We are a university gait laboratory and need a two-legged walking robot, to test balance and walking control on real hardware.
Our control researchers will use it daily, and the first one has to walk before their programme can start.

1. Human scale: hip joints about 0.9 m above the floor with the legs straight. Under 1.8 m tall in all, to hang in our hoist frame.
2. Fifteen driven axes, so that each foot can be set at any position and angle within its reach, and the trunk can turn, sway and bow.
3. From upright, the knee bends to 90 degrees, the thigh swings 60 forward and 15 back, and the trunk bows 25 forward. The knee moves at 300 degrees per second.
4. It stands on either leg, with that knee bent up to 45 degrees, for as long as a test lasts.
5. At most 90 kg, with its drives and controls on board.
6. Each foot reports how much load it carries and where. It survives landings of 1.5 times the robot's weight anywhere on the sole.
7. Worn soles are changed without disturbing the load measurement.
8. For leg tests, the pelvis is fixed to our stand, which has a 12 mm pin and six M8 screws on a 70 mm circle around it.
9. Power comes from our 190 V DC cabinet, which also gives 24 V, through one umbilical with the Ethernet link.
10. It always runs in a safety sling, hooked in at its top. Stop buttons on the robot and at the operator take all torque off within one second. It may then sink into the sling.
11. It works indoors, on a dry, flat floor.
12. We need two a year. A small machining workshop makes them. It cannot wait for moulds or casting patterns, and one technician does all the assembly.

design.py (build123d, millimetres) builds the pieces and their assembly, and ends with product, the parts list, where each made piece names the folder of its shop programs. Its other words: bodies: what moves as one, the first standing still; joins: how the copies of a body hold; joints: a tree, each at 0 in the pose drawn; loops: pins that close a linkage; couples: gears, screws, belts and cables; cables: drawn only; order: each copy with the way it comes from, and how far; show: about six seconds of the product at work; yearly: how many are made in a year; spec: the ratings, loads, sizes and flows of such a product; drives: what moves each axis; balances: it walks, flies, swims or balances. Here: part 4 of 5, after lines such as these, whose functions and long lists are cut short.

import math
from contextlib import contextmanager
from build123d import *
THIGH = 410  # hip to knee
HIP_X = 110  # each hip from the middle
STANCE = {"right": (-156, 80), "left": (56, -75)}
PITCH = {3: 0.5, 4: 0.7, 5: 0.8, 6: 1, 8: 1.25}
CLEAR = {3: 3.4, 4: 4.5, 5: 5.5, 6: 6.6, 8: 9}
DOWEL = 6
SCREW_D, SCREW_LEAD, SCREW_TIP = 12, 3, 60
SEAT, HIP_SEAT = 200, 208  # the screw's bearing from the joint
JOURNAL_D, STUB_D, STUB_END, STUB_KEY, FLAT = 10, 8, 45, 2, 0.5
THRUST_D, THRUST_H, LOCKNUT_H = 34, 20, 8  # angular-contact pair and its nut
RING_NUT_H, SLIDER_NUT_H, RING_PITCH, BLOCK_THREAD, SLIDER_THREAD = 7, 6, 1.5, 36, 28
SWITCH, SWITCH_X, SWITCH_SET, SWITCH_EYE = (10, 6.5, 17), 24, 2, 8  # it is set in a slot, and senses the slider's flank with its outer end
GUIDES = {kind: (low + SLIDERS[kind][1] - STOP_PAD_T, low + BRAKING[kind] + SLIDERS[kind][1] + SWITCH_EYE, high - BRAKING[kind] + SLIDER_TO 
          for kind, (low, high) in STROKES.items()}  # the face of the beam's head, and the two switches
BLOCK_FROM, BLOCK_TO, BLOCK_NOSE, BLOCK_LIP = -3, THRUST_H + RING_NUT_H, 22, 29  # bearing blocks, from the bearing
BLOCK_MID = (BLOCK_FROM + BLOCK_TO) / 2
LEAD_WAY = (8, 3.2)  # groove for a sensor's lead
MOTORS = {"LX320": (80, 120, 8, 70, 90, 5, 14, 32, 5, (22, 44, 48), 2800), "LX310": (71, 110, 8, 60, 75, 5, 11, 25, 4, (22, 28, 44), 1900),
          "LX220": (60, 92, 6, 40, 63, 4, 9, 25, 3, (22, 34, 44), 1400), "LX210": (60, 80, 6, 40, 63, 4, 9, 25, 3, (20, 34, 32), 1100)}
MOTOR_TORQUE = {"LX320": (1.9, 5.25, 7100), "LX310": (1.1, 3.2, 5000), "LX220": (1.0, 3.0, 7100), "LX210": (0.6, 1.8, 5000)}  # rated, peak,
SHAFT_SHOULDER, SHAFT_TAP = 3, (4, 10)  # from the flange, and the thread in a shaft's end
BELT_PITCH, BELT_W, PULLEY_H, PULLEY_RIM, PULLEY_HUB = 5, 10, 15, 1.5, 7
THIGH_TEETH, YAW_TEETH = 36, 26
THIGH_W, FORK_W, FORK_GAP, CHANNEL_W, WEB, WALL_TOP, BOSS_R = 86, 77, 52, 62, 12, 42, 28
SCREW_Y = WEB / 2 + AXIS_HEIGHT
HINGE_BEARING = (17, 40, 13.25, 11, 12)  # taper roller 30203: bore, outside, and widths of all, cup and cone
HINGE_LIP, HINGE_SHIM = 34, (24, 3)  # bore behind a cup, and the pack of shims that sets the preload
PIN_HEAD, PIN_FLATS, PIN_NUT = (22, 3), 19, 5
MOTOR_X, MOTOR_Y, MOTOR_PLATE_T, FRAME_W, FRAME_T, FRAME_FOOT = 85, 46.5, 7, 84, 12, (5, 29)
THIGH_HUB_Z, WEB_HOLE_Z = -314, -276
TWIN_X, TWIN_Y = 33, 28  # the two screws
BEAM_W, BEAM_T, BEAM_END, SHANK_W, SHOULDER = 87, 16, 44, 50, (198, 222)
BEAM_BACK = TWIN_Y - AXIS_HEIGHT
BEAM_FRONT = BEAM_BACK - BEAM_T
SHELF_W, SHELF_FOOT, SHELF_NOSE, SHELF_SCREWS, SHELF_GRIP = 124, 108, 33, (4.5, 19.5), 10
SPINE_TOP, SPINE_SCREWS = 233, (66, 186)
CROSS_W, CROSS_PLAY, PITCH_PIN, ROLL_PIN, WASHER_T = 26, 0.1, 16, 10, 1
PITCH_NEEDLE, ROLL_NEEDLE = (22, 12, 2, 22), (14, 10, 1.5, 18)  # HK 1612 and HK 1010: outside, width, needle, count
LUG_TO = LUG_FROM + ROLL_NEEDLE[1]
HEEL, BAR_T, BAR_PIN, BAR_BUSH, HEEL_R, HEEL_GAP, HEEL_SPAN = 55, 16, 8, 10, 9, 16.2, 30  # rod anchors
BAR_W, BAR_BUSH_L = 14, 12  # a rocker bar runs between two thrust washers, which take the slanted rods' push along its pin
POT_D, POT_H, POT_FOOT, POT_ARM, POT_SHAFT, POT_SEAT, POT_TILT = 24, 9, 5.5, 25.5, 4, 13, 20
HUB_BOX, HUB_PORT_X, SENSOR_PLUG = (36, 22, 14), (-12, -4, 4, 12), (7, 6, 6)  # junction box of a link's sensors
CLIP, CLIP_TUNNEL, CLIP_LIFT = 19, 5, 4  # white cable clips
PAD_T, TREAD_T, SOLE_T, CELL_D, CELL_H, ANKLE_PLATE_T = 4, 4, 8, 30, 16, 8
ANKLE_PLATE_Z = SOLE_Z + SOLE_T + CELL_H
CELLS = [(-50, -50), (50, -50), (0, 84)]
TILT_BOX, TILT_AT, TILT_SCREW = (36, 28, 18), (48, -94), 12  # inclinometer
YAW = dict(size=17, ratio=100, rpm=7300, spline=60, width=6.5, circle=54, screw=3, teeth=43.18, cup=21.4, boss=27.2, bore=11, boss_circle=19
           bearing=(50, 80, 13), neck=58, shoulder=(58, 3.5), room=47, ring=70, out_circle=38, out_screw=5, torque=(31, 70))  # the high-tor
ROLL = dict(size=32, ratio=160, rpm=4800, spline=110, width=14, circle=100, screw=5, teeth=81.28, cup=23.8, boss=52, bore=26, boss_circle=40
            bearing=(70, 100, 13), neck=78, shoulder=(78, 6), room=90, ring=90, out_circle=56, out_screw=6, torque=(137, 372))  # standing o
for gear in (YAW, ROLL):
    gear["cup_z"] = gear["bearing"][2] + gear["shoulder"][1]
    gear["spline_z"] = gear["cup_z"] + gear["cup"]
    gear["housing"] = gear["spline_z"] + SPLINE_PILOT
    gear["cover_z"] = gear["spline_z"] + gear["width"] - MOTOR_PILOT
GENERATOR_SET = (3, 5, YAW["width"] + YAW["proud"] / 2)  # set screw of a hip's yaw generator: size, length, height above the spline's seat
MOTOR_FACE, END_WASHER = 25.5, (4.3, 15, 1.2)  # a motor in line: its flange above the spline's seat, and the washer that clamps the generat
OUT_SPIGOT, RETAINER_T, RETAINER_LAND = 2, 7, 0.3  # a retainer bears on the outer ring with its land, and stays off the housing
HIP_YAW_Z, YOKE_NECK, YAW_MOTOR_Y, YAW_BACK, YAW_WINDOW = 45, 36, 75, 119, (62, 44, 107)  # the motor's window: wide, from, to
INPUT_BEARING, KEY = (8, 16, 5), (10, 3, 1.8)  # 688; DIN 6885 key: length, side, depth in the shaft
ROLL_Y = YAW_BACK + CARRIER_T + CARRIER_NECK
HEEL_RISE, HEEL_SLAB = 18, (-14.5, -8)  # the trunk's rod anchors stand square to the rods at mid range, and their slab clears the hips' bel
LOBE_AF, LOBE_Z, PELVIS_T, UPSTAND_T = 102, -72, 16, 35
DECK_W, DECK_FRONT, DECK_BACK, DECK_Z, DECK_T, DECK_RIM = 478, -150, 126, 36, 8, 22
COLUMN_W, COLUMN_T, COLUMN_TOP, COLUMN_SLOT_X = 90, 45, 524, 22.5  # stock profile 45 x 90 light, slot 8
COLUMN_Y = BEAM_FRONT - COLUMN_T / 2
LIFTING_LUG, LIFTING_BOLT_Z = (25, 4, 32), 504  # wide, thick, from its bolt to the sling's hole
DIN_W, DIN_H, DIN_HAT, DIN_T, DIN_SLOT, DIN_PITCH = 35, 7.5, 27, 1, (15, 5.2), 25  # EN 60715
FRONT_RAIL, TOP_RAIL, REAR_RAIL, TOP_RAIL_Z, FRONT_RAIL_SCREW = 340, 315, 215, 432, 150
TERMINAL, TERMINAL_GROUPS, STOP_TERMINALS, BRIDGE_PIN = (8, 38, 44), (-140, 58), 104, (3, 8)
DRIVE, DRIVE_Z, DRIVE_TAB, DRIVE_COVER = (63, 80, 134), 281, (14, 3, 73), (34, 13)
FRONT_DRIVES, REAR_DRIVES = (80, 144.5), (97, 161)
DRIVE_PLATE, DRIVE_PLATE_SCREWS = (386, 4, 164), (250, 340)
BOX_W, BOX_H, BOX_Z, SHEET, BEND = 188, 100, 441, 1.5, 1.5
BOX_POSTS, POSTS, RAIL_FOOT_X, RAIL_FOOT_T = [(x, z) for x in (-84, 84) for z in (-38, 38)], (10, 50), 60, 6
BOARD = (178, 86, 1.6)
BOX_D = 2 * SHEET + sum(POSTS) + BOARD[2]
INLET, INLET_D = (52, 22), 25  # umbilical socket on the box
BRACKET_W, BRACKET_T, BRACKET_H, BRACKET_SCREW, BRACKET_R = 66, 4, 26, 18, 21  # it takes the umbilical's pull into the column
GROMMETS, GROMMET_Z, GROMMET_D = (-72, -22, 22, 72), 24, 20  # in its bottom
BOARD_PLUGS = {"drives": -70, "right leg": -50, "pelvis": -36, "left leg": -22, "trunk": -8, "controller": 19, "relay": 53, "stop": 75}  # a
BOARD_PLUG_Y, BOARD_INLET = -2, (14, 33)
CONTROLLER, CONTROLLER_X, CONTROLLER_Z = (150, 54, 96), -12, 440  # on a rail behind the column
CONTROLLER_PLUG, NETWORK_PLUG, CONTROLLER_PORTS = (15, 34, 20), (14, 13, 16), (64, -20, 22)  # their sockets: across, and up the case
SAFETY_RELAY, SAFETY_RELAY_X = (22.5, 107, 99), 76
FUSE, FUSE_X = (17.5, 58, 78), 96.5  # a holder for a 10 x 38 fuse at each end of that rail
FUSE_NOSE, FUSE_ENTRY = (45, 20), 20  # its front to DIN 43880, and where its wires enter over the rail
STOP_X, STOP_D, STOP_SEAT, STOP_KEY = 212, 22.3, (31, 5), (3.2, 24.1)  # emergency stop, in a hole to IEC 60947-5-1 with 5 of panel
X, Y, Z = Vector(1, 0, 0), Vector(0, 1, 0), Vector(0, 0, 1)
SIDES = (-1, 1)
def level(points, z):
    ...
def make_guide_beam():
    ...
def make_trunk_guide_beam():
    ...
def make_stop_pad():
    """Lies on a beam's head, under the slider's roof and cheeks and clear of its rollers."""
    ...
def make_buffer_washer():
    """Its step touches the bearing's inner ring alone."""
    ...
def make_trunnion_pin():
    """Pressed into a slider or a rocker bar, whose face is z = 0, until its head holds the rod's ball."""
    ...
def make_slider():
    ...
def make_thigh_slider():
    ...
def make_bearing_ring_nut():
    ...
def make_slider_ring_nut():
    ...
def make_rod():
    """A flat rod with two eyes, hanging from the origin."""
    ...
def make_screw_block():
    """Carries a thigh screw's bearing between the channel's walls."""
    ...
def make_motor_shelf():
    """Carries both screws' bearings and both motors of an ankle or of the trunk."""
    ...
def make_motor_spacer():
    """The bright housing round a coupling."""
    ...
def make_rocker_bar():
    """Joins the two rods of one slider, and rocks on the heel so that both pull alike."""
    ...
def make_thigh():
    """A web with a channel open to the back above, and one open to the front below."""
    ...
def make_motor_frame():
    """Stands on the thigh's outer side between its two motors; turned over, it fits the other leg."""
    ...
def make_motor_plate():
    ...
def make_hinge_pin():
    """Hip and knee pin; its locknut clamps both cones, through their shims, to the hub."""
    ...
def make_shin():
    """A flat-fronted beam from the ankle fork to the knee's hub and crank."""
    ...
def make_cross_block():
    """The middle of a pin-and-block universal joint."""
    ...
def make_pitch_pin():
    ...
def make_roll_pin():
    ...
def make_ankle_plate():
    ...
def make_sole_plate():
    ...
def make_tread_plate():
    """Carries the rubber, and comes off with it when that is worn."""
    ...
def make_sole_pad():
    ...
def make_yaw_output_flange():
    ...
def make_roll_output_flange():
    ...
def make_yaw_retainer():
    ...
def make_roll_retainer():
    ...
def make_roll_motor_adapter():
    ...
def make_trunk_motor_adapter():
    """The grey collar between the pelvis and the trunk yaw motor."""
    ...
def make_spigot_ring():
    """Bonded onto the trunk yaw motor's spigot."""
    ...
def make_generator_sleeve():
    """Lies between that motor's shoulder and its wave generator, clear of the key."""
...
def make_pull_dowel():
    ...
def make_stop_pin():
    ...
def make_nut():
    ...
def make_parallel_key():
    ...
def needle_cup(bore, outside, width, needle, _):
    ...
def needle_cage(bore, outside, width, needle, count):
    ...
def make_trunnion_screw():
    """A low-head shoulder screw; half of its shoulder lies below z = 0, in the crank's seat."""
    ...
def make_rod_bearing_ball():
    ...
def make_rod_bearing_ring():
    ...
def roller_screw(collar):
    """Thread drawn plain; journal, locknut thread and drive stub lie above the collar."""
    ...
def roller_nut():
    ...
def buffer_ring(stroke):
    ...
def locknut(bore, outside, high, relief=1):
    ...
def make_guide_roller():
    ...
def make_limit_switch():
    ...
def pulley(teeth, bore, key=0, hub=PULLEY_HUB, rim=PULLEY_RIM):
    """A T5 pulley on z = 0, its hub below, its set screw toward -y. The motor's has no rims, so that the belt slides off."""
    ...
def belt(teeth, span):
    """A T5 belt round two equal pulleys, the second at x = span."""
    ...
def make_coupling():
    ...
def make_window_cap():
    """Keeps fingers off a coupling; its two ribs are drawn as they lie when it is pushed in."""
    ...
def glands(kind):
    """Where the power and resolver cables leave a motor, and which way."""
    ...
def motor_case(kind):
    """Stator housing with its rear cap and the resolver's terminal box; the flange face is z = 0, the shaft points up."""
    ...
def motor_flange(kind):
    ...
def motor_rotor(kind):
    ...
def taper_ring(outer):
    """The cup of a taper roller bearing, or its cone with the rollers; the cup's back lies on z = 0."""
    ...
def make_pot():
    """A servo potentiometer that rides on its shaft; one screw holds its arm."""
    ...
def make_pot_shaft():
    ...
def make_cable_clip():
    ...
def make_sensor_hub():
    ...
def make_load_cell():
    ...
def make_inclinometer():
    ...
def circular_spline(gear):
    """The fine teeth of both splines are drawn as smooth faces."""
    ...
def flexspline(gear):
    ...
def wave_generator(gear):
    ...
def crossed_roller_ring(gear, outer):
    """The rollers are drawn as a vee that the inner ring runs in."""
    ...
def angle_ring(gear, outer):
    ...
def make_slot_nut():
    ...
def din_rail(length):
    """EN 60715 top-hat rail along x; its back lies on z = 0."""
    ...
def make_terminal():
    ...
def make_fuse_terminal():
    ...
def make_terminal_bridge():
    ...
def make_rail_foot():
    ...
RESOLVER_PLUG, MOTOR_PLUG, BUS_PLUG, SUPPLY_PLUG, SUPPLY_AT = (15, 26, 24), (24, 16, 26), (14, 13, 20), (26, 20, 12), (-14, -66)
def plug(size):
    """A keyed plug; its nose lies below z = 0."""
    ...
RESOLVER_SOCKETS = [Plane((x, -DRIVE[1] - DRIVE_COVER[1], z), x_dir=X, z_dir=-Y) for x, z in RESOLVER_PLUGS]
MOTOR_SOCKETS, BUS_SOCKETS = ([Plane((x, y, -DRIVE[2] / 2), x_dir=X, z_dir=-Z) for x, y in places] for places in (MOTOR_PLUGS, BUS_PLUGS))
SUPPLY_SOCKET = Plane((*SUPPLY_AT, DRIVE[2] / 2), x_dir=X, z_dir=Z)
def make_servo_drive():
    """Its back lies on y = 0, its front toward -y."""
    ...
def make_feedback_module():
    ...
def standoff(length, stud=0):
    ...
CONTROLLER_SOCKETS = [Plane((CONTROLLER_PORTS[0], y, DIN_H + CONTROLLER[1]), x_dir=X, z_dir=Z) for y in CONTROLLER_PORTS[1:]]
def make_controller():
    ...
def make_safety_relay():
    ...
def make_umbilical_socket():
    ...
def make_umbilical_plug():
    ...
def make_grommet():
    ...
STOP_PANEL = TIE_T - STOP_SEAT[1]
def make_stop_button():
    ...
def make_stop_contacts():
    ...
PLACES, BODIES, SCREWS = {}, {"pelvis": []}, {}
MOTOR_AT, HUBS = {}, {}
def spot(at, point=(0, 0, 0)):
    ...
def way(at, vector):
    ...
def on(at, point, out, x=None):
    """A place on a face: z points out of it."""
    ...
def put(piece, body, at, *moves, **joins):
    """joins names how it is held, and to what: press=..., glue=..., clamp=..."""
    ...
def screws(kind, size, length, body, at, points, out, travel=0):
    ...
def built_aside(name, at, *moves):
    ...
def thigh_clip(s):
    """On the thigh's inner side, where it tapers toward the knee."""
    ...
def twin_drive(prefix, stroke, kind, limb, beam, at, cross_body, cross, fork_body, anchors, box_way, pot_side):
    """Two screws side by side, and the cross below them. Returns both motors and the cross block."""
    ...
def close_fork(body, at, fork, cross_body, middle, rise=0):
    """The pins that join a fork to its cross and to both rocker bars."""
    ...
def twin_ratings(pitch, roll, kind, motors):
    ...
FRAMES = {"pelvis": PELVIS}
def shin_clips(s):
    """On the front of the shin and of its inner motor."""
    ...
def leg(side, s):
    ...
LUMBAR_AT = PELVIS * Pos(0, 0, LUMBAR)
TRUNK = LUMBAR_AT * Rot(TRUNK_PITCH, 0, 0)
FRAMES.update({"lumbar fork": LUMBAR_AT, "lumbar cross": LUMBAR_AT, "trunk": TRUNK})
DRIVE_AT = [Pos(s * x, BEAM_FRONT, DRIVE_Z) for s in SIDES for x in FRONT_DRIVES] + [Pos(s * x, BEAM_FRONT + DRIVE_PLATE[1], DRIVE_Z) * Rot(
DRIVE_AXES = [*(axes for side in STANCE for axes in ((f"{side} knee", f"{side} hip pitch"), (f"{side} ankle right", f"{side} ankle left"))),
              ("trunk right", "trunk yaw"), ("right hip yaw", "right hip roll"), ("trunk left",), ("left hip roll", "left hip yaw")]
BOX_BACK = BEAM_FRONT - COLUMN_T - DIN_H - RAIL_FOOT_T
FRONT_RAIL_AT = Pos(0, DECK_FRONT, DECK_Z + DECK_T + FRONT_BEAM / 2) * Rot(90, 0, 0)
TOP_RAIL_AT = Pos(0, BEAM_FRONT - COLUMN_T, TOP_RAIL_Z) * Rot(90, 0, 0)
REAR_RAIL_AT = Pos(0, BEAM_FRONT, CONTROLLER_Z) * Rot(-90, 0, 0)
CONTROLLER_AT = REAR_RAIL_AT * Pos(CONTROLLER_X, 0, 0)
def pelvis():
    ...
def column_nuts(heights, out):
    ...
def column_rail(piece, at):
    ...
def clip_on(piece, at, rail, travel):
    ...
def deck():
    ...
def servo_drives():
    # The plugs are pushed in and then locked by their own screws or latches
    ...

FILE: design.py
def top_box():
    rail, rail_at = column_rail("Top rail", TOP_RAIL_AT), TRUNK * TOP_RAIL_AT
    bracket_bolts = column_nuts([BOX_Z + BOX_H / 2 + BRACKET_SCREW], -Y)
    base, cover = TRUNK * Pos(0, BOX_BACK, BOX_Z) * Rot(90, 0, 0), TRUNK * Pos(0, BOX_BACK - BOX_D, BOX_Z) * Rot(-90, 0, 0)
    with built_aside("top box", TRUNK, 270 * X):
        put("Box base", "trunk", base)
        for s in SIDES:
            put("Rail foot", "trunk", rail_at * Pos(s * RAIL_FOOT_X, 0, 0), -30 * Z, clamp=rail)
        screws("Cap", 4, 6, "trunk", base, [(s * RAIL_FOOT_X, TOP_RAIL_Z - BOX_Z, SHEET) for s in SIDES], Z)
        for x, y in BOX_POSTS:
            put("Short post", "trunk", base * Pos(x, y, SHEET), 80 * Z)
        screws("Cap", 3, 6, "trunk", base, level(BOX_POSTS, 0), -Z)
        put("Safety board", "trunk", base * Pos(0, 0, SHEET + POSTS[0]), 80 * Z)
        for x, y in BOX_POSTS:
            put("Long post", "trunk", base * Pos(x, y, SHEET + POSTS[0] + BOARD[2]), 80 * Z)
        with built_aside("box cover", cover, -80 * Z):
            put("Box cover", "trunk", cover)
            for x in GROMMETS:
                put("Grommet", "trunk", on(cover, (x, BOX_H / 2, GROMMET_Z), Y), 15 * Z)
            put("Inlet bracket", "trunk", TRUNK * Pos(0, BEAM_FRONT - COLUMN_T, BOX_Z + BOX_H / 2), 30 * Z)
            inlet = on(cover, (INLET[0], -BOX_H / 2 - BRACKET_T, INLET[1]), -Y, X)
            socket, inside = put("Umbilical socket", "trunk", inlet, 30 * Z), inlet * Pos(0, 0, -BRACKET_T - SHEET) * Rot(180, 0, 0)
            put("Socket nut", "trunk", inside, 14 * Z, 70 * way(inside.inverse() * cover, Z))
        screws("Cap", 3, 6, "trunk", cover, level(BOX_POSTS, 0), -Z)
    screws("Cap", 5, 10, "trunk", TRUNK * Pos(0, -BRACKET_T, 0), bracket_bolts, -Y)
    put("Umbilical plug", "trunk", inlet, 30 * Z, press=socket)  # it locks by a bayonet ring
    for k, piece in enumerate(["Black stop terminal"] * 2 + ["Red stop terminal"] * 2):  # a pair for each channel
        clip_on(piece, rail_at * Pos(STOP_TERMINALS + k * TERMINAL[0], 0, 0), rail, TOP_RAIL / 2 + 10 - STOP_TERMINALS)


def controls():
    rail = column_rail("Rear rail", REAR_RAIL_AT)
    controller = clip_on("Controller", TRUNK * CONTROLLER_AT, rail, REAR_RAIL)
    clip_on("Safety relay", TRUNK * REAR_RAIL_AT * Pos(SAFETY_RELAY_X, 0, 0), rail, 50)
    for s in SIDES:
        clip_on("Fuse terminal", TRUNK * REAR_RAIL_AT * Pos(s * FUSE_X, 0, 0), rail, 30 * s)
    for piece, socket in zip(("Controller plug", "Network plug"), CONTROLLER_SOCKETS):
        put(piece, "trunk", TRUNK * CONTROLLER_AT * socket.location, 20 * Z, press=controller)


def lifting_lugs():
    faces = {s: on(TRUNK, (s * COLUMN_W / 2, COLUMN_Y, LIFTING_BOLT_Z), s * X, Z) for s in SIDES}
    for face in faces.values():
        put("Lifting lug", "trunk", face, 20 * Z)
    screws("Cap", 8, 110, "trunk", faces[-1], [(0, 0, LIFTING_LUG[1])], Z)
    put("Nut", "trunk", faces[1] * Pos(0, 0, LIFTING_LUG[1]), 20 * Z)


def trunk(fork):
    with built_aside("trunk", LUMBAR_AT, 120 * Z):
        put("Column", "trunk", TRUNK * Pos(0, COLUMN_Y, DECK_Z + DECK_T))
        spine_bolts, plate_bolts = column_nuts(SPINE_SCREWS, Y), column_nuts(DRIVE_PLATE_SCREWS, Y)
        spine = put("Spine", "trunk", TRUNK, 60 * Y)
        screws("Cap", 5, 16, "trunk", TRUNK * Pos(0, BEAM_T / 2, 0), spine_bolts, Y)
        put("Drive plate", "trunk", TRUNK * Pos(0, BEAM_FRONT, DRIVE_Z), 60 * Y)
        screws("Cap", 5, 10, "trunk", TRUNK * Pos(0, DRIVE_PLATE[1], 0), plate_bolts, Y)
        motors, middle = twin_drive("trunk", "trunk", "LX210", "trunk", spine, TRUNK, "lumbar cross", LUMBAR_AT, "lumbar fork", LUMBAR_AT * Pos(0, 0, HEEL_RISE), lambda s: Y, 1)
        servo_drives()
        deck()
        top_box()
        controls()
        lifting_lugs()
    close_fork("lumbar fork", LUMBAR_AT, fork, "lumbar cross", middle, HEEL_RISE)
    twin_ratings("trunk pitch", "trunk roll", "LX210", motors)


lumbar_fork = pelvis()
for leg_side, leg_sign in zip(STANCE, SIDES):
    leg(leg_side, leg_sign)
trunk(lumbar_fork)


# ================================================================ cables
CABLES = []
POWER, RESOLVER, BUS, MULTICORE = (7, "#f0602c rubber"), (6, "#84cc68 rubber"), (5, "#e4e4e0 rubber"), (4.5, "#8c8c90 rubber")
PLUS, MINUS, EARTH, WIRE_PITCH = (4.3, "#8c2020 rubber"), (4.3, "black rubber"), (4.3, "#7c8c30 rubber"), 4.4
CONTROL, RELAY_LEAD, STOP_LEAD = (6, "#8c8c90 rubber"), (5, "#8c8c90 rubber"), (3, "black rubber")
PALE_LEAD, THIN_LEAD, CORE, SLING = (3.5, "#d8d0cc rubber"), (3, "#88888c rubber"), (1, "#88888c rubber"), (3, "bright steel")


def via(body, s, *points, at=Location()):
    """Points of a cable's way on a link, mirrored where s is -1. A fourth entry is its direction there."""
    frame, flip = FRAMES[body] * at, lambda x, y, z: (s * x, y, z)
    return [(body, spot(frame, flip(x, y, z)), way(frame, flip(*heading[0])) if heading else None) for x, y, z, *heading in points]


def aimed(route):
    chords = [(b[1] - a[1]).normalized() for a, b in zip(route, route[1:])]
    return [(body, point, (before + after if heading is None else heading).normalized()) for (body, point, heading), before, after in zip(route, chords[:1] + chords, chords + chords[-1:])]


def cable(kind, *stretches):
    CABLES.append({"d": kind[0], "finish": kind[1], "through": [list(point) for point in aimed(sum(stretches, []))]})


def lanes(route, across, offsets):
    """Ways side by side; across is how they lie at the route's end."""
    rows, last = [], route[-1][2]
    for body, point, heading in reversed(aimed(route)):
        across, last = across - (last + heading) * (across.dot(heading) / (1 + last.dot(heading))), heading
        rows.insert(0, [(body, point + across * offset, heading) for offset in offsets])
    return [list(lane) for lane in zip(*rows)]


def pot_lead(*stretches):
    """A flat lead of three cores: 5 V, wiper and 0 V."""
    route = sum(stretches, [])
    for lane in lanes(route, Plane(route[-1][1], z_dir=route[-1][2]).x_dir, (-CORE[0], 0, CORE[0])):
        cable(CORE, lane)


def into_hub(body, *stretches):
    """The way, carried on to a plug in the nearest free port of the link's sensor hub."""
    route, (hub, ports) = sum(stretches, []), HUBS[body]
    port = ports.pop(min(range(len(ports)), key=lambda k: (spot(ports[k], 2 * SENSOR_PLUG[2] * Z) - route[-1][1]).length))
    put("Sensor plug", body, port, 12 * Z, press=hub)
    return route + [(body, spot(port, SENSOR_PLUG[2] * Z), way(port, -Z))]


def out_of_hub(body, first):
    _, point, heading = into_hub(body, first)[-1]
    return [(body, point, -heading), *first]


def through_clip(body, place, sense):
    return via(body, 1, (0, 0, CLIP_LIFT, sense * X), at=place.location)


def plug_end(drive, socket, size, sense=1, x=0, y=0):
    """Where a cable leaves a drive's plug, or enters it."""
    return via("trunk", 1, (x, y, size[2], sense * Z), at=DRIVE_AT[drive] * socket.location)

def motor_cables(name, *stretches):
    drive, axis = next((k, axes.index(name)) for k, axes in enumerate(DRIVE_AXES) if name in axes)
    kind, body, at = MOTOR_AT[name]
    ends = [[(body, spot(at, point), way(at, -out))] for point, out in glands(kind)]
    start, socket = plug_end(drive, MOTOR_SOCKETS[axis], MOTOR_PLUG), RESOLVER_SOCKETS[axis]
    bow = [(26, 26)] if drive < 2 * len(FRONT_DRIVES) else [(32, 36), (85, 40)]  # the rear ones clear the top tie
    droop = via("trunk", 1, *[(0, -down, RESOLVER_PLUG[2] + out, -Y) for down, out in bow], at=DRIVE_AT[drive] * socket.location)
    middle = (body, (ends[0][0][1] + ends[1][0][1]) / 2, ends[0][0][2])
    power, resolver = (lane[1:-1] for lane in lanes(sum(stretches, start) + [middle], (ends[1][0][1] - ends[0][0][1]).normalized(), (-3.7, 3.7)))
    cable(POWER, start, power, ends[0])
    cable(RESOLVER, plug_end(drive, socket, RESOLVER_PLUG), droop, resolver, ends[1])


def from_board(name, grommet, dx, dy, aside=0):
    """From a plug of the safety board down through a grommet."""
    return via("trunk", 1, (BOARD_PLUGS[name] + aside, BOARD_FACE - 3, BOX_Z + BOARD_PLUG_Y, -Z)) + through_grommet(grommet, dx, dy)


def through_grommet(k, dx, dy):
    return via("trunk", 1, (GROMMETS[k] + dx, BOX_BACK - BOX_D + GROMMET_Z + dy, BOX_Z - BOX_H / 2, -Z))


def from_socket(dx, dy):
    return via("trunk", 1, (INLET[0] + dx, BOX_BACK - BOX_D + INLET[1] + dy, BOX_Z + BOX_H / 2 + BRACKET_T - 12, -Z))


def twin_leads(body, kind, p):
    """Limit switches and pitch potentiometer of a shin or the spine; p is the potentiometer's side."""
    x, y, (low, high), (hub_x, hub_y, hub_z) = TWIN_X - SWITCH_X, BEAM_BACK + SWITCH[1], GUIDES[kind][1:], TWIN_HUB
    for s in SIDES:
        cable(THIN_LEAD, via(body, s, (x, y - 3, low + SWITCH[2] / 2), (x, y - 3, high - SWITCH[2] / 2)))
        cable(THIN_LEAD, into_hub(body, via(body, s, (x, y, high + 7, Y), (x - 5, 46, 177)), via(body, 1, (-6 + 3 * s, 63 + 2 * s, 170 - 2 * s), (hub_x + 8 - 4 * s, hub_y, hub_z - 30))))
    pot_lead(into_hub(body, via(body, p, (53, 8.5, 8.5, (0, 1, 2)), (52, 5, 34), (48, -15, 62, Z), (48, -15, 150, Z), (64, 8, 186), (58, 52, 180)),
                      via(body, 1, *[(hub_x + 26, hub_y + 7, 160)] * (p > 0), (hub_x - 8 + 4 * p, hub_y, hub_z - 32))))


def to_pelvis_hub(s, k):
    """Over the pelvis plate, and down its back."""
    y = ROLL_Y + PELVIS_T + HUB_BOX[2] / 2
    tails = [[(22, y, 44), (6, y, 30)], [(28, y, 40), (15, y, 28)], [(40, y, 30), (36, y, 6)], [(45, y, 30), (40, y, -16), (18, y, -30)]]
    return via("pelvis", s, (44 + 3 * k, ROLL_Y + 2, 66), (42 + 3 * k, y - 2, 62), *tails[k])


def ring_lead(body, s, frame, gear, out):
    """Where a ring potentiometer's lead leaves the free face of its track, and turns outward."""
    r = gear["ring"] / 2 - 1.5
    return via(body, s, (*r * out + Z * -RETAINER_T, -Z), (*(r + 4) * out + Z * (-RETAINER_T - 3), out), at=frame)


def leg_cables(side, s, sags, bulges):
    """sags: how low the thigh motors' cables hang in front; bulges: how far the ankle motors' stand out."""
    carrier, thigh, shin, foot = (f"{side} {part}" for part in ("carrier", "thigh", "shin", "foot"))
    for name, k, sag, tail in ((f"{side} knee", 0, sags[0], [(141, 2, sags[0] / 2 - 38), (130, 54, -14, Z), (108, 30, 16)]),
                               (f"{side} hip pitch", 1, sags[1], [(142, 16, sags[1] - 20), (140, 98, -138), (128, 146, -100, Z), (106, 122, -68)])):
        motor_cables(name, via("trunk", s, (96 + 14 * k, -112 + 18 * k, 108), (62, -110 + 18 * k, 42), (54, -114 + 18 * k, -22)),
                     via(thigh, s, (-18, -112 + 12 * k, sag + 52), (46, -100, sag + 10), (112, -100, sag - 14), (141, -62, sag - 22), *tail))
    for name, t, bulge in zip(("right", "left"), SIDES, bulges):
        k = int(t == s)
        motor_cables(f"{side} ankle {name}", via("trunk", s, (146 + 16 * k, -112 + 18 * k, 108), (170 + 14 * k, -106 + 20 * k, 40)),
                     via("pelvis", s, (bulge - 34, -70 + 20 * k, 118), (bulge, -10 + 12 * k, 76), (bulge / 2 + 92, 56 + 16 * k, 22)),
                     via(thigh, s, (84 - 12 * k, 134 + 16 * k, -66), (30 * k - 6, 106, -165), (44 * k - 16, 96, -255)), via(thigh, t, (62, 50, -335)))
    motor_cables(f"{side} hip yaw", via("trunk", s, (160, 52, 112), (178, 60, 30)), via("pelvis", s, (208, 108, 80), (208, 110, -8)), via(carrier, s, (40, 83, -30), (-14, YAW_MOTOR_Y, -28, -X)))
    motor_cables(f"{side} hip roll", via("trunk", s, (170, 84, 120), (160, 128, 62)), via("pelvis", s, (150, 205, 170), (136, 275, 222), (120, 336, 200), (112, 308, 124)))  # its arch pays out as the trunk bows

    top, hub_y, hub_top, cell = ANKLE_PLATE_Z + ANKLE_PLATE_T + HUB_BOX[2] / 2, (WEB + HUB_BOX[2]) / 2, THIGH_HUB_Z + HUB_BOX[1] / 2, ANKLE_PLATE_Z - CELL_H / 2 - 1
    for t in SIDES:
        cable(THIN_LEAD, into_hub(foot, via(foot, t, (CELLS[1][0] - CELL_D / 2, CELLS[1][1], cell, -X), (21, -70, cell, -Y), (17, -88, -45, Z), (13, -82, top - 2))))
    cable(THIN_LEAD, into_hub(foot, via(foot, s, (0, CELLS[2][1] - CELL_D / 2, cell, -Y), (-4, -68, cell, -Y), (-4, -88, -45, Z), (-4, -82, top - 2))))
    pot_lead(into_hub(foot, via(foot, s, (POT_D / 2, -LUG_TO - 10, 0, X), (32, -42, -14), (34, -54, -28))))
    cable(PALE_LEAD, into_hub(foot, via(foot, s, (TILT_AT[0], TILT_AT[1] - TILT_BOX[1] / 2, cell, -Y), (20, -132, -59), (-34, -126, -58), (-58, -96, -48), (-42, -62, -32))))
    clips = [through_clip(shin, place, 1) for place in shin_clips(s)]
    start = out_of_hub(foot, via(foot, s, (8, -88, top)))
    cable(PALE_LEAD, into_hub(thigh, start, via(foot, s, (26, -102, -34), (64, -92, -32), (66, -62, -24), (24, -68, -14), (-30, -66, -12), (-50, -48, 8)), via(shin, s, (-38, -31, 60)), clips[0],
                              via(shin, s, (-34, -28, 200), (-38, -12, 290)), clips[1], via(shin, s, (-54, -14, 382)), via(thigh, s, (-58, 12, -378), (-32, 17, -354), (-14, hub_y, THIGH_HUB_Z - 28))))
    twin_leads(shin, "ankle", -s)
    start = out_of_hub(shin, via(shin, 1, (TWIN_HUB[0] + 14, TWIN_HUB[1], TWIN_HUB[2] + 34)))
    cable(PALE_LEAD, into_hub(thigh, start, via(shin, 1, (-8, 104, 274), (0, 132, 310), (0, 96, 346)), via(thigh, s, (0, 42, -378), (4, hub_y + 4, THIGH_HUB_Z - 32))))  # its loop pays out as the knee stretches
    pot_lead(into_hub(thigh, via(thigh, s, (46, 8.5, 8.5 - THIGH, (0, 1, 1)), (46, 16, -370), (42, 14, -334), (35, hub_y, THIGH_HUB_Z - 4))))
    y, groove, end, (_, near, far) = WEB / 2 + 3, WEB / 2 + LEAD_WAY[1] / 2, SWITCH[2] / 2, GUIDES["hip"]
    pot_lead(into_hub(thigh, via(thigh, s, (46, 11, 5, (0, 2, 1)), (42, 38, -14), (28, 34, -40), (27, 18, -80, -Z), (27, 17, -172, -Z), (16, 11, -200)), via(thigh, 1, (-2, groove, -208, -Z), (-2, groove, -250, -Z), (-11, hub_y, hub_top + 16))))
    cable(THIN_LEAD, via(thigh, 1, (SWITCH_X, y, -near - end), (SWITCH_X, y, end - far)))
    cable(THIN_LEAD, into_hub(thigh, via(thigh, 1, (SWITCH_X, y, -far - end, -Z), (13, groove, -198, -X), (2, groove, -208.5, -Z), (2, groove, -250, -Z), (-3, hub_y, hub_top + 16))))
    for t, z in zip(SIDES, GUIDES["knee"][1:]):
        cable(THIN_LEAD, into_hub(thigh, via(thigh, 1, (SWITCH_X, -y, z - THIGH - t * end, -t * Z), (SWITCH_X, -y - 2, WEB_HOLE_Z + 13 * t, -t * Z), (SWITCH_X - 1, 0, WEB_HOLE_Z + 2 * t, Y),
                                             (12 - 4 * t, hub_y, WEB_HOLE_Z - 4 + 2 * t))))
    pot_lead(into_hub("pelvis", ring_lead(carrier, s, Pos(0, 0, HIP_YAW_Z), YAW, X), via(carrier, s, (46, 4, 35), (53, 22, 44, Y), (48, 96, 66), (42, 116, 94)), via("pelvis", s, (128, ROLL_Y - 5, 104), (96, ROLL_Y - 2, 86)), to_pelvis_hub(s, 0)))
    pot_lead(into_hub("pelvis", ring_lead("pelvis", 1, Pos(s * HIP_X, 0, 0) * ROLL_GEAR, ROLL, -s * X), via("pelvis", s, (50, ROLL_Y - 9, 14), (48, ROLL_Y - 6, 54)), to_pelvis_hub(s, 1)))
    cable(MULTICORE, into_hub(thigh, from_board(f"{side} leg", 1 + (s > 0), -2.5, 3.5), via("trunk", s, (14, -88, 320), (10, -76, 200), (26, -78, 44)), via("pelvis", s, (52, -62, 70)),
                              via(thigh, s, (-50, -22, -60), (-52, 48, -116), (-52, 76, -164), (-49, 4, -216)),  # this loop pays out as the leg swings back
                              through_clip(thigh, thigh_clip(s), -1), via(thigh, s, (-47, 4, -300), (-38, hub_y, THIGH_HUB_Z))))


def supply_wires(s, group, chain):
    """From the socket to one group of terminals, the plus by way of its fuse, and from there along the tops of four drives."""
    y, top = DECK_FRONT - 22, FRONT_RAIL_AT.position.Z + TERMINAL[2] / 2
    fuse_in, fuse_out = (via("trunk", s, (FUSE_X, BEAM_FRONT + DIN_H + FUSE_ENTRY, CONTROLLER_Z + t * FUSE[2] / 2, Z)) for t in SIDES)
    for kind, k, dx in ((PLUS, 0, -WIRE_PITCH), (MINUS, 2, 0), (EARTH, 4, WIRE_PITCH)):
        x = group + k * TERMINAL[0]
        start = from_socket(dx, 3 * s) + through_grommet(1 + (s > 0), dx, -2.5)
        if kind is PLUS:
            cable(kind, start, via("trunk", s, (29, -116, 343), (51, -74, 358), (70, -42, 362), (82, -21, 373)), fuse_in)
            start = fuse_out + via("trunk", s, (90, -22, 502, -Y), (82, -46, 476, -Z), (47, -73, 401), (20, -84, 372))
        cable(kind, start, via("trunk", 1, (30 * s, -88 - dx, 310), (38 * s, -82 - dx, 170), (52 * s, -104 - dx, 104), (x - 16 * s, y + 24, top + 22), (x, y, top, -Z)))
    for kind, k, dy in ((PLUS, 1, -WIRE_PITCH), (MINUS, 3, 0), (EARTH, 5, WIRE_PITCH)):
        x = group + k * TERMINAL[0]
        feed = plug_end(chain[0], SUPPLY_SOCKET, SUPPLY_PLUG, -1, -7 * s, dy)
        cable(kind, via("trunk", 1, (x, y, top, Z), (x - 14 * s, y + 22, top + 24)), via("trunk", s, (48, -104 + dy, 150), (43, -96 + dy, 240), (32, -94 + dy, 358, Z)), [("trunk", feed[0][1] + way(TRUNK, (-s * 13, 0, 15)), None)], feed)
        for a, b in zip(chain, chain[1:]):
            start, end = plug_end(a, SUPPLY_SOCKET, SUPPLY_PLUG, 1, 7 * s, dy), plug_end(b, SUPPLY_SOCKET, SUPPLY_PLUG, -1, -7 * s, dy)
            span = end[0][1] - start[0][1]
            cable(kind, start, [("trunk", start[0][1] + span / 2 + way(TRUNK, Z) * min(0.3 * span.length + 9, 44), span)], end)


def trunk_cables():
    for name, s in zip(STANCE, SIDES):
        motor_cables(f"trunk {name}", via("trunk", s, (104, 62, 126, -Z), (78, 92, 92), (52, 130, 134), (40, 142, 235), (34, 134, 362, Z), (TWIN_X, 100, 396, -Y)))
    motor_cables("trunk yaw", via("trunk", -1, (112, 36, 112), (80, -2, 40), (62, -52, -4)), via("pelvis", -1, (52, -70, 50), (49, -48, -8), (44, 16, -34), (42, 42, -64, -Z), (21, 42, -85, -X)))
    twin_leads("trunk", "trunk", 1)
    pot_lead(into_hub("pelvis", via("lumbar fork", 1, (POT_D / 2, -LUG_TO - 10, 0, X), (44, -34, -18)), via("pelvis", 1, (52, 10, 78), (42, 110, 66)), to_pelvis_hub(1, 2)))
    pot_lead(into_hub("pelvis", ring_lead("pelvis", 1, TRUNK_GEAR, YAW, -X), via("pelvis", 1, (47, 4, 100), (53, 22, 90, Y), (44, 110, 72)), to_pelvis_hub(1, 3)))
    cable(MULTICORE, into_hub("pelvis", from_board("pelvis", 1, 2.5, 3.5), via("trunk", -1, (8, -90, 320), (2, -76, 200), (32, -84, 44)), via("pelvis", -1, (50, -42, 96), (50, 30, 66), (42, 110, 66)), to_pelvis_hub(-1, 2)))
    cable(MULTICORE, into_hub("trunk", from_board("trunk", 2, 2.5, 3.5), via("trunk", 1, (28, -86, 310), (32, -78, 200), (56, -68, 160), (70, 10, 168), (54, 72, 180), (16, 84, 230), (TWIN_HUB[0] + 22, TWIN_HUB[1] + 6, TWIN_HUB[2] + 36))))
    supply_wires(-1, TERMINAL_GROUPS[0], (0, 1, 5, 4))
    supply_wires(1, TERMINAL_GROUPS[1], (2, 3, 7, 6))
    cable(RELAY_LEAD, from_socket(-9, 0), via("trunk", 1, (34, -120, 462), (BOARD_INLET[0] + 4, -110, 458), (BOARD_INLET[0], BOARD_FACE - 3, BOX_Z + BOARD_INLET[1], Z)))
    ends = [via("trunk", 1, (0, 0, size[2], -Z), at=CONTROLLER_AT * socket.location) for size, socket in zip((CONTROLLER_PLUG, NETWORK_PLUG), CONTROLLER_SOCKETS)]
    cable(CONTROL, from_board("controller", 3, -3.2, 2.6), via("trunk", 1, (60, -108, 380), (52, -50, 382), (52, 40, 381), (47, 88, 410), (50, 84, 452)), ends[0])
    cable(BUS, from_socket(9, 0), through_grommet(3, -2.2, -3.6), via("trunk", 1, (66, -110, 375), (60, -50, 378), (60, 40, 377), (57, 74, 398)), ends[1])
    terminals = via("trunk", 1, (SAFETY_RELAY_X, SAFETY_RELAY[2] / 2, SAFETY_RELAY[1] - 28, -Y), at=REAR_RAIL_AT)
    cable(RELAY_LEAD, from_board("relay", 3, 2.8, 3.6), via("trunk", 1, (76, -106, 380), (SAFETY_RELAY_X, -50, 380), (SAFETY_RELAY_X, 30, 373)), terminals)
    for s, place in zip(SIDES, ((2.4, -4.4), (4.8, -1.2))):  # a twin lead for each channel of the stop button
        x, y, half = STOP_TERMINALS + (1.5 + s) * TERMINAL[0], BEAM_FRONT - COLUMN_T - 22, TERMINAL[2] / 2
        cable(STOP_LEAD, from_board("stop", 3, *place, 2.5 * s), via("trunk", 1, (x - 16, -122, 376 - 3 * s), (x, y, TOP_RAIL_Z - half, Z)))
        cable(STOP_LEAD, via("trunk", 1, (x, y, TOP_RAIL_Z + half, Z), (x + 26, y - 6, 466 - 4 * s), (176 + 8 * s, -100, 416), (202 + 4 * s, -50, 372), (224 + 4 * s, 10, 280), (STOP_X + 2 + 7 * s, 36, 238)),
              via("trunk", 1, (7 * s, 0, -STOP_PANEL - 40, Z), at=STOP_AT.location))

    def bus(drive, k, sense):
        return plug_end(drive, BUS_SOCKETS[k], BUS_PLUG, sense)

    cable(BUS, from_board("drives", 0, 0, 0), via("trunk", 1, (-38, -128, 340), (-10, -128, 262), (-28, -132, 180), (-80, -136, 148), (-122, -112, 160)), bus(1, 1, -1))
    cable(BUS, bus(0, 1, 1), via("trunk", 1, (-56, -122, 140), (-22, -146, 100), (34, -146, 94), (84, -134, 122)), bus(2, 1, -1))
    for (a, i), (b, k), shift in (((1, 0), (5, 1), -16), ((5, 0), (4, 1), 0), ((4, 0), (0, 0), 8), ((2, 0), (6, 1), -8), ((6, 0), (7, 1), 0), ((7, 0), (3, 1), 16)):
        start, end = bus(a, i, 1), bus(b, k, -1)
        span = end[0][1] - start[0][1]
        cable(BUS, start, [("trunk", start[0][1] + span / 2 + way(TRUNK, (shift, 0, -0.3 * span.length - 8)), span)], end)
    x, z = COLUMN_W / 2 + LIFTING_LUG[1], LIFTING_BOLT_Z + LIFTING_LUG[2] + (CLEAR[8] - SLING[0]) / 2
    cable(SLING, via("trunk", -1, (x, COLUMN_Y, z, -X), (x - 7, COLUMN_Y, z + 2), (x - 13, COLUMN_Y, z + 14), (10, COLUMN_Y, 617, (-1, 0, 3))),
          via("trunk", 1, (0, COLUMN_Y, 624), (10, COLUMN_Y, 617, (1, 0, -3)), (x - 13, COLUMN_Y, z + 14), (x - 7, COLUMN_Y, z + 2), (x, COLUMN_Y, z, X)))


BOARD_FACE = BOX_BACK - SHEET - POSTS[0] - BOARD[2]
TWIN_HUB = (-TWIN_X, TWIN_Y + SHELF_NOSE + HUB_BOX[2] / 2, SEAT + BLOCK_MID - 2)
leg_cables("right", -1, (-24, -66), (296, 232))
leg_cables("left", 1, (-92, -116), (246, 228))
trunk_cables()


def copies(piece, shape):
    return [at * shape for at in PLACES[piece]]


if __name__ == "__main__":
    assembly = Compound(children=[
        *copies("Pelvis", make_pelvis()),  # Pelvis
        *copies("Stand bush", make_stand_bush()),  # Stand bush
        *copies("Dowel", dowel(DOWEL, 14)),  # Dowel
        *copies("Pelvis nose", make_pelvis_nose()),  # Pelvis nose
        *copies("Cable bar", make_cable_bar()),  # Cable bar
        *copies("Sensor hub", make_sensor_hub()),  # Sensor hub
        *copies("Sensor plug", plug(SENSOR_PLUG)),  # Sensor plug
        *copies("Cable clip", make_cable_clip()),  # Cable clip
        *copies("Yaw bearing outer ring", crossed_roller_ring(YAW, outer=True)),  # Yaw bearing outer ring
        *copies("Yaw bearing inner ring", crossed_roller_ring(YAW, outer=False)),  # Yaw bearing inner ring
        *copies("Yaw retainer", make_yaw_retainer()),  # Yaw retainer
        *copies("Yaw angle track", angle_ring(YAW, outer=True)),  # Yaw angle track
        *copies("Yaw angle wiper", angle_ring(YAW, outer=False)),  # Yaw angle wiper
        *copies("Lumbar fork", make_lumbar_fork()),  # Lumbar fork
        *copies("Roll needle cup", needle_cup(ROLL_PIN, *ROLL_NEEDLE)),  # Roll needle cup
        *copies("Roll needles", needle_cage(ROLL_PIN, *ROLL_NEEDLE)),  # Roll needles
        *copies("Yaw output flange", make_yaw_output_flange()),  # Yaw output flange
        *copies("Yaw flexspline", flexspline(YAW)),  # Yaw flexspline
        *copies("Yaw circular spline", circular_spline(YAW)),  # Yaw circular spline
        *copies("Yaw wave generator", wave_generator(YAW)),  # Yaw wave generator
        *copies("Trunk motor adapter", make_trunk_motor_adapter()),  # Trunk motor adapter
        *copies("LX210 case", motor_case("LX210")),  # LX210 case
        *copies("LX210 flange", motor_flange("LX210")),  # LX210 flange
        *copies("LX210 rotor", motor_rotor("LX210")),  # LX210 rotor
        *copies("Spigot ring", make_spigot_ring()),  # Spigot ring
        *copies("Generator sleeve", make_generator_sleeve()),  # Generator sleeve
        *copies("End washer", ring(*END_WASHER[:2], 0, END_WASHER[2])),  # End washer
        *copies("Roll bearing outer ring", crossed_roller_ring(ROLL, outer=True)),  # Roll bearing outer ring
        *copies("Roll bearing inner ring", crossed_roller_ring(ROLL, outer=False)),  # Roll bearing inner ring
        *copies("Roll retainer", make_roll_retainer()),  # Roll retainer
        *copies("Roll angle track", angle_ring(ROLL, outer=True)),  # Roll angle track
        *copies("Roll angle wiper", angle_ring(ROLL, outer=False)),  # Roll angle wiper
        *copies("Yaw housing", make_yaw_housing()),  # Yaw housing
        *copies("Yaw motor plate", make_yaw_motor_plate()),  # Yaw motor plate
        *copies("Hip yoke", make_hip_yoke()),  # Hip yoke
        *copies("Yaw cover", make_yaw_cover()),  # Yaw cover
        *copies("Input bearing outer ring", ring(10.9, INPUT_BEARING[1], 0, INPUT_BEARING[2])),  # Input bearing outer ring
        *copies("Input bearing inner ring", ring(INPUT_BEARING[0], 10.8, 0, INPUT_BEARING[2])),  # Input bearing inner ring
        *copies("Yaw input shaft", make_yaw_input_shaft()),  # Yaw input shaft
        *copies("Parallel key", make_parallel_key()),  # Parallel key
        *copies("Yaw gear pulley", pulley(YAW_TEETH, STUB_D, hub=0)),  # Yaw gear pulley
        *copies("Yaw motor pulley", pulley(YAW_TEETH, MOTORS["LX210"][6], MOTORS["LX210"][8], hub=0, rim=0)),  # Yaw motor pulley
        *copies("Yaw belt", belt(YAW_TEETH, YAW_MOTOR_Y)),  # Yaw belt
        *copies("Hip carrier", make_hip_carrier()),  # Hip carrier
        *copies("Roll output flange", make_roll_output_flange()),  # Roll output flange
        *copies("Roll flexspline", flexspline(ROLL)),  # Roll flexspline
        *copies("Roll circular spline", circular_spline(ROLL)),  # Roll circular spline
        *copies("Roll wave generator", wave_generator(ROLL)),  # Roll wave generator
        *copies("Roll motor adapter", make_roll_motor_adapter()),  # Roll motor adapter
        *copies("LX310 case", motor_case("LX310")),  # LX310 case
        *copies("LX310 flange", motor_flange("LX310")),  # LX310 flange
        *copies("LX310 rotor", motor_rotor("LX310")),  # LX310 rotor
        *copies("Thigh", make_thigh()),  # Thigh
        *copies("Hinge bearing outer ring", taper_ring(outer=True)),  # Hinge bearing outer ring
        *copies("Hinge bearing inner ring", taper_ring(outer=False)),  # Hinge bearing inner ring
        *copies("Hinge shim", ring(HINGE_BEARING[0] + 0.1, HINGE_SHIM[0], 0, HINGE_SHIM[1])),  # Hinge shim
        *copies("Guide beam", make_guide_beam()),  # Guide beam
        *copies("Trunk guide beam", make_trunk_guide_beam()),  # Trunk guide beam
        *copies("Stop pad", make_stop_pad()),  # Stop pad
        *copies("Stop pin", make_stop_pin()),  # Stop pin
        *copies("Limit switch", make_limit_switch()),  # Limit switch
        *copies("Thigh slider", make_thigh_slider()),  # Thigh slider
        *copies("Slider", make_slider()),  # Slider
        *copies("Guide roller", make_guide_roller()),  # Guide roller
        *copies("Rod", make_rod()),  # Rod
        *copies("Rod bearing ring", make_rod_bearing_ring()),  # Rod bearing ring
        *copies("Rod bearing ball", make_rod_bearing_ball()),  # Rod bearing ball
        *copies("Trunnion screw", make_trunnion_screw()),  # Trunnion screw
        *copies("Trunnion pin", make_trunnion_pin()),  # Trunnion pin
        *copies("Screw block", make_screw_block()),  # Screw block
        *copies("Pull dowel", make_pull_dowel()),  # Pull dowel
        *copies("Roller screw", roller_screw(SEAT)),  # Roller screw
        *copies("Roller nut", roller_nut()),  # Roller nut
        *copies("Slider ring nut", make_slider_ring_nut()),  # Slider ring nut
        *copies("Buffer washer", make_buffer_washer()),  # Buffer washer
        *copies("Knee buffer", buffer_ring("knee")),  # Knee buffer
        *copies("Thrust bearing outer ring", ring(19.1, THRUST_D, 0, THRUST_H)),  # Thrust bearing outer ring
        *copies("Thrust bearing inner ring", ring(JOURNAL_D, 19, 0, THRUST_H)),  # Thrust bearing inner ring
        *copies("Bearing ring nut", make_bearing_ring_nut()),  # Bearing ring nut
        *copies("Screw locknut", locknut(JOURNAL_D, 18, LOCKNUT_H)),  # Screw locknut
        *copies("Screw pulley", pulley(THIGH_TEETH, STUB_D, STUB_KEY)),  # Screw pulley
        *copies("Hip roller screw", roller_screw(HIP_SEAT)),  # Hip roller screw
        *copies("Hip roller nut", roller_nut()),  # Hip roller nut
        *copies("Hip buffer", buffer_ring("hip")),  # Hip buffer
        *copies("Motor frame", make_motor_frame()),  # Motor frame
        *copies("Motor plate", make_motor_plate()),  # Motor plate
        *copies("Washer", ring(5.3, 10, 0, WASHER_T)),  # Washer
        *copies("LX320 case", motor_case("LX320")),  # LX320 case
        *copies("LX320 flange", motor_flange("LX320")),  # LX320 flange
        *copies("LX320 rotor", motor_rotor("LX320")),  # LX320 rotor
        *copies("Motor pulley", pulley(THIGH_TEETH, MOTORS["LX320"][6], MOTORS["LX320"][8], rim=0)),  # Motor pulley
        *copies("Thigh belt", belt(THIGH_TEETH, math.hypot(MOTOR_X, MOTOR_Y - SCREW_Y))),  # Thigh belt
        *copies("Hinge pin", make_hinge_pin()),  # Hinge pin
        *copies("Pin locknut", locknut(HINGE_BEARING[0], 28, PIN_NUT, 4)),  # Pin locknut
        *copies("Potentiometer", make_pot()),  # Potentiometer
        *copies("Potentiometer shaft", make_pot_shaft()),  # Potentiometer shaft
        *copies("Shin", make_shin()),  # Shin
        *copies("Rocker bar", make_rocker_bar()),  # Rocker bar
        *copies("Rocker bush", ring(BAR_PIN + 0.05, BAR_BUSH, -BAR_BUSH_L, 0)),  # Rocker bush
        *copies("Rocker washer", ring(BAR_PIN + 0.2, 2 * HEEL_R, -WASHER_T, 0)),  # Rocker washer
        *copies("Motor shelf", make_motor_shelf()),  # Motor shelf
        *copies("Ankle buffer", buffer_ring("ankle")),  # Ankle buffer
        *copies("Motor spacer", make_motor_spacer()),  # Motor spacer
        *copies("LX220 case", motor_case("LX220")),  # LX220 case
        *copies("LX220 flange", motor_flange("LX220")),  # LX220 flange
        *copies("LX220 rotor", motor_rotor("LX220")),  # LX220 rotor
        *copies("Coupling", make_coupling()),  # Coupling
        *copies("Window cap", make_window_cap()),  # Window cap
        *copies("Pitch needle cup", needle_cup(PITCH_PIN, *PITCH_NEEDLE)),  # Pitch needle cup
        *copies("Pitch needles", needle_cage(PITCH_PIN, *PITCH_NEEDLE)),  # Pitch needles
        *copies("Cross block", make_cross_block()),  # Cross block
        *copies("Pitch washer", ring(PITCH_PIN + 0.2, 25, -WASHER_T, 0)),  # Pitch washer
        *copies("Roll washer", ring(ROLL_PIN + 0.2, 18, -WASHER_T, 0)),  # Roll washer
        *copies("Pitch pin", make_pitch_pin()),  # Pitch pin
        *copies("Sole plate", make_sole_plate()),  # Sole plate
        *copies("Load cell", make_load_cell()),  # Load cell
        *copies("Tread plate", make_tread_plate()),  # Tread plate
        *copies("Sole pad", make_sole_pad()),  # Sole pad
        *copies("Ankle plate", make_ankle_plate()),  # Ankle plate
        *copies("Inclinometer", make_inclinometer()),  # Inclinometer
        *copies("Roll pin", make_roll_pin()),  # Roll pin
        *copies("Rocker pin", dowel(BAR_PIN, HEEL_SPAN)),  # Rocker pin
        *copies("Spine", make_spine()),  # Spine
        *copies("Column", make_column()),  # Column
        *copies("Slot nut", make_slot_nut()),  # Slot nut
        *copies("Drive plate", make_drive_plate()),  # Drive plate
        *copies("Trunk buffer", buffer_ring("trunk")),  # Trunk buffer
        *copies("Servo drive", make_servo_drive()),  # Servo drive
        *copies("Feedback module", make_feedback_module()),  # Feedback module
        *copies("Bus plug", plug(BUS_PLUG)),  # Bus plug
        *copies("Resolver plug", plug(RESOLVER_PLUG)),  # Resolver plug
        *copies("Motor plug", plug(MOTOR_PLUG)),  # Motor plug
        *copies("Supply plug", plug(SUPPLY_PLUG)),  # Supply plug
        *copies("Deck", make_deck()),  # Deck
        *copies("Front beam", make_front_beam()),  # Front beam
        *copies("Front rail", din_rail(FRONT_RAIL)),  # Front rail
        *copies("Fuse terminal", make_fuse_terminal()),  # Fuse terminal
        *copies("Plus terminal", make_terminal()),  # Plus terminal
        *copies("Minus terminal", make_terminal()),  # Minus terminal
        *copies("Earth terminal", make_terminal()),  # Earth terminal
        *copies("Terminal bridge", make_terminal_bridge()),  # Terminal bridge
        *copies("Side frame", make_side_frame()),  # Side frame
        *copies("Low tie", make_low_tie()),  # Low tie
        *copies("Top tie", make_top_tie()),  # Top tie
        *copies("Stop button", make_stop_button()),  # Stop button
        *copies("Stop contacts", make_stop_contacts()),  # Stop contacts
        *copies("Top rail", din_rail(TOP_RAIL)),  # Top rail
        *copies("Black stop terminal", make_terminal()),  # Black stop terminal
        *copies("Red stop terminal", make_terminal()),  # Red stop terminal
        *copies("Box base", make_box_base()),  # Box base
        *copies("Rail foot", make_rail_foot()),  # Rail foot
        *copies("Short post", standoff(POSTS[0])),  # Short post
        *copies("Safety board", make_safety_board()),  # Safety board
        *copies("Long post", standoff(POSTS[1], 6)),  # Long post

        *copies("Box cover", make_box_cover()),  # Box cover
        *copies("Grommet", make_grommet()),  # Grommet
        *copies("Inlet bracket", make_inlet_bracket()),  # Inlet bracket
        *copies("Umbilical socket", make_umbilical_socket()),  # Umbilical socket
        *copies("Socket nut", locknut(INLET_D, 32, 4)),  # Socket nut
        *copies("Umbilical plug", make_umbilical_plug()),  # Umbilical plug
        *copies("Rear rail", din_rail(REAR_RAIL)),  # Rear rail
        *copies("Controller", make_controller()),  # Controller
        *copies("Controller plug", plug(CONTROLLER_PLUG)),  # Controller plug
        *copies("Network plug", plug(NETWORK_PLUG)),  # Network plug
        *copies("Safety relay", make_safety_relay()),  # Safety relay
        *copies("Lifting lug", make_lifting_lug()),  # Lifting lug
        *copies("Nut", make_nut()),  # Nut
        *copies("Cap screw M3x6", cap_screw(3, 6)),  # Cap screw M3x6
        *copies("Cap screw M3x10", cap_screw(3, 10)),  # Cap screw M3x10
        *copies("Cap screw M3x12", cap_screw(3, 12)),  # Cap screw M3x12
        *copies("Cap screw M3x25", cap_screw(3, 25)),  # Cap screw M3x25
        *copies("Cap screw M3x30", cap_screw(3, 30)),  # Cap screw M3x30
        *copies("Cap screw M4x6", cap_screw(4, 6)),  # Cap screw M4x6
        *copies("Cap screw M4x8", cap_screw(4, 8)),  # Cap screw M4x8
        *copies("Cap screw M4x10", cap_screw(4, 10)),  # Cap screw M4x10
        *copies("Cap screw M4x12", cap_screw(4, 12)),  # Cap screw M4x12
        *copies("Cap screw M4x14", cap_screw(4, 14)),  # Cap screw M4x14
        *copies("Cap screw M4x16", cap_screw(4, 16)),  # Cap screw M4x16
        *copies("Cap screw M4x18", cap_screw(4, 18)),  # Cap screw M4x18
        *copies("Cap screw M4x20", cap_screw(4, 20)),  # Cap screw M4x20
        *copies("Cap screw M5x8", cap_screw(5, 8)),  # Cap screw M5x8
        *copies("Cap screw M5x10", cap_screw(5, 10)),  # Cap screw M5x10
        *copies("Cap screw M5x14", cap_screw(5, 14)),  # Cap screw M5x14
        *copies("Cap screw M5x16", cap_screw(5, 16)),  # Cap screw M5x16
        *copies("Cap screw M5x18", cap_screw(5, 18)),  # Cap screw M5x18
        *copies("Cap screw M5x20", cap_screw(5, 20)),  # Cap screw M5x20
        *copies("Cap screw M5x30", cap_screw(5, 30)),  # Cap screw M5x30
        *copies("Cap screw M6x14", cap_screw(6, 14)),  # Cap screw M6x14
        *copies("Cap screw M6x16", cap_screw(6, 16)),  # Cap screw M6x16
        *copies("Cap screw M6x20", cap_screw(6, 20)),  # Cap screw M6x20
        *copies("Cap screw M6x25", cap_screw(6, 25)),  # Cap screw M6x25
        *copies("Cap screw M8x16", cap_screw(8, 16)),  # Cap screw M8x16
        *copies("Cap screw M8x40", cap_screw(8, 40)),  # Cap screw M8x40
        *copies("Cap screw M8x80", cap_screw(8, 80)),  # Cap screw M8x80
        *copies("Cap screw M8x110", cap_screw(8, 110)),  # Cap screw M8x110
        *copies("Set screw M3x5", set_screw(3, 5)),  # Set screw M3x5
        *copies("Set screw M4x5", set_screw(4, 5)),  # Set screw M4x5
        *copies("Set screw M4x6", set_screw(4, 6)),  # Set screw M4x6
        *copies("Set screw M4x10", set_screw(4, 10)),  # Set screw M4x10
        *copies("Sunk screw M4x16", sunk_screw(4, 16)),  # Sunk screw M4x16
        *copies("Sunk screw M4x25", sunk_screw(4, 25)),  # Sunk screw M4x25
        *copies("Sunk screw M6x14", sunk_screw(6, 14)),  # Sunk screw M6x14
        *copies("Sunk screw M8x25", sunk_screw(8, 25)),  # Sunk screw M8x25
    ])

# ================================================================ the product
GOLD, RED, DARK, BLACK, BRIGHT, PALE_GOLD = "#b08a2c anodised", "#8e2434 anodised", "#4a4c4c anodised", "#1c1c20 anodised", "aluminium", "#ab9a62 anodised"
HARD, ALLOY, RACE_STEEL, TOUGH_STEEL = "aluminium 7075-T6", "aluminium 6061-T6", "bearing steel 100Cr6", "alloy steel 42CrMo4"


def thread(male, d, pitch, low, high, x=0):
    return {"male": male, "d": d, "pitch": pitch, "from": [x, 0, low], "to": [x, 0, high]}


def set_thread(z, inner, outer, d=4):
    return {"male": False, "d": d, "pitch": PITCH[d], "from": [0, -inner, z], "to": [0, -outer, z]}


def made(material, finish, *names, **more):
    return {name: {"folder": name.lower().replace(" ", "_"), "material": material, "finish": finish, **more} for name in names}


def bought(name, material, finish, parts, **more):
    """parts: the pieces of the unit, with their grams."""
    return {piece: {"bought": name, "material": material, "finish": finish, "grams": grams, **more} for piece, grams in parts.items()}


def bought_motor(kind):
    (rated, peak, rpm), (size, depth), end, grams = MOTOR_TORQUE[kind], SHAFT_TAP, MOTORS[kind][7], MOTORS[kind][-1]
    name = f"brushless servo motor {kind} with resolver, 190 V DC bus, {rated} N m rated, {peak} N m peak, {rpm} rpm"
    return {**bought(name, "steel", "#1c1c20 paint", {f"{kind} case": round(0.75 * grams)}), **bought(name, "aluminium", BRIGHT, {f"{kind} flange": round(0.05 * grams)}),
            **bought(name, "steel", "bright steel", {f"{kind} rotor": round(0.2 * grams)}, threads=[thread(False, size, PITCH[size], end - depth, end)])}


def bought_gear(label, gear, kilonewtons, grams):
    parts = ("circular spline", "flexspline", "wave generator", "bearing outer ring", "bearing inner ring", "angle track", "angle wiper")
    weights = [(f"{label} {part}", g) for part, g in zip(parts, grams)]
    name = f"strain wave reducer, cup component set {gear['size']}, {gear['ratio']} to 1, {gear['torque'][0]} N m, Oldham hub with keyed bore {gear['shaft']}"
    return {**bought(name, "alloy steel", "grey steel", dict(weights[:2])),
            **bought(name, "alloy steel", "grey steel", dict(weights[2:3]), threads=[set_thread(GENERATOR_SET[2], gear["shaft"] / 2, gear["hub"] / 2, GENERATOR_SET[0])] * (gear is YAW)),
            **bought("crossed roller bearing {} x {} x {}, sealed, {} kN static".format(*gear["bearing"], kilonewtons), "bearing steel", "ground steel", dict(weights[3:5])),
            **bought(f"ring potentiometer 5k, circular track {gear['neck']} x {gear['ring']}", "plastic", "black plastic", dict(weights[5:]))}


def bought_screw(label, collar):
    name = f"satellite roller screw and nut {SCREW_D} x {SCREW_LEAD}, {collar + STUB_END - SCREW_TIP} long, 11 kN, keyed"
    return {**bought(name, "bearing steel", "bright steel", {f"{label} screw": round(0.8 * (collar + STUB_END - SCREW_TIP))},
                     threads=[thread(True, JOURNAL_D, 1, collar + THRUST_H - 1, collar + THRUST_H + LOCKNUT_H)]),
            **bought(name, "bearing steel", "bright steel", {f"{label} nut": 90})}


def bought_pulley(piece, teeth, bore, z, grams):
    return bought(f"timing pulley T5, {teeth} teeth, {BELT_W} mm belt, bore {bore}", "aluminium", BRIGHT, {piece: grams}, threads=[set_thread(z, bore / 2, 14)])


def block_thread(x):
    return thread(False, BLOCK_THREAD, RING_PITCH, THRUST_H - 1.5, BLOCK_TO, x)


PIECES = {
    **made(HARD, GOLD, "Thigh", "Shin", "Hip yoke", "Motor frame", "Motor plate", "Spine"),
    **made(HARD, GOLD, "Screw block", threads=[block_thread(0)]),
    **made(HARD, GOLD, "Motor shelf", threads=[block_thread(s * TWIN_X) for s in SIDES]),
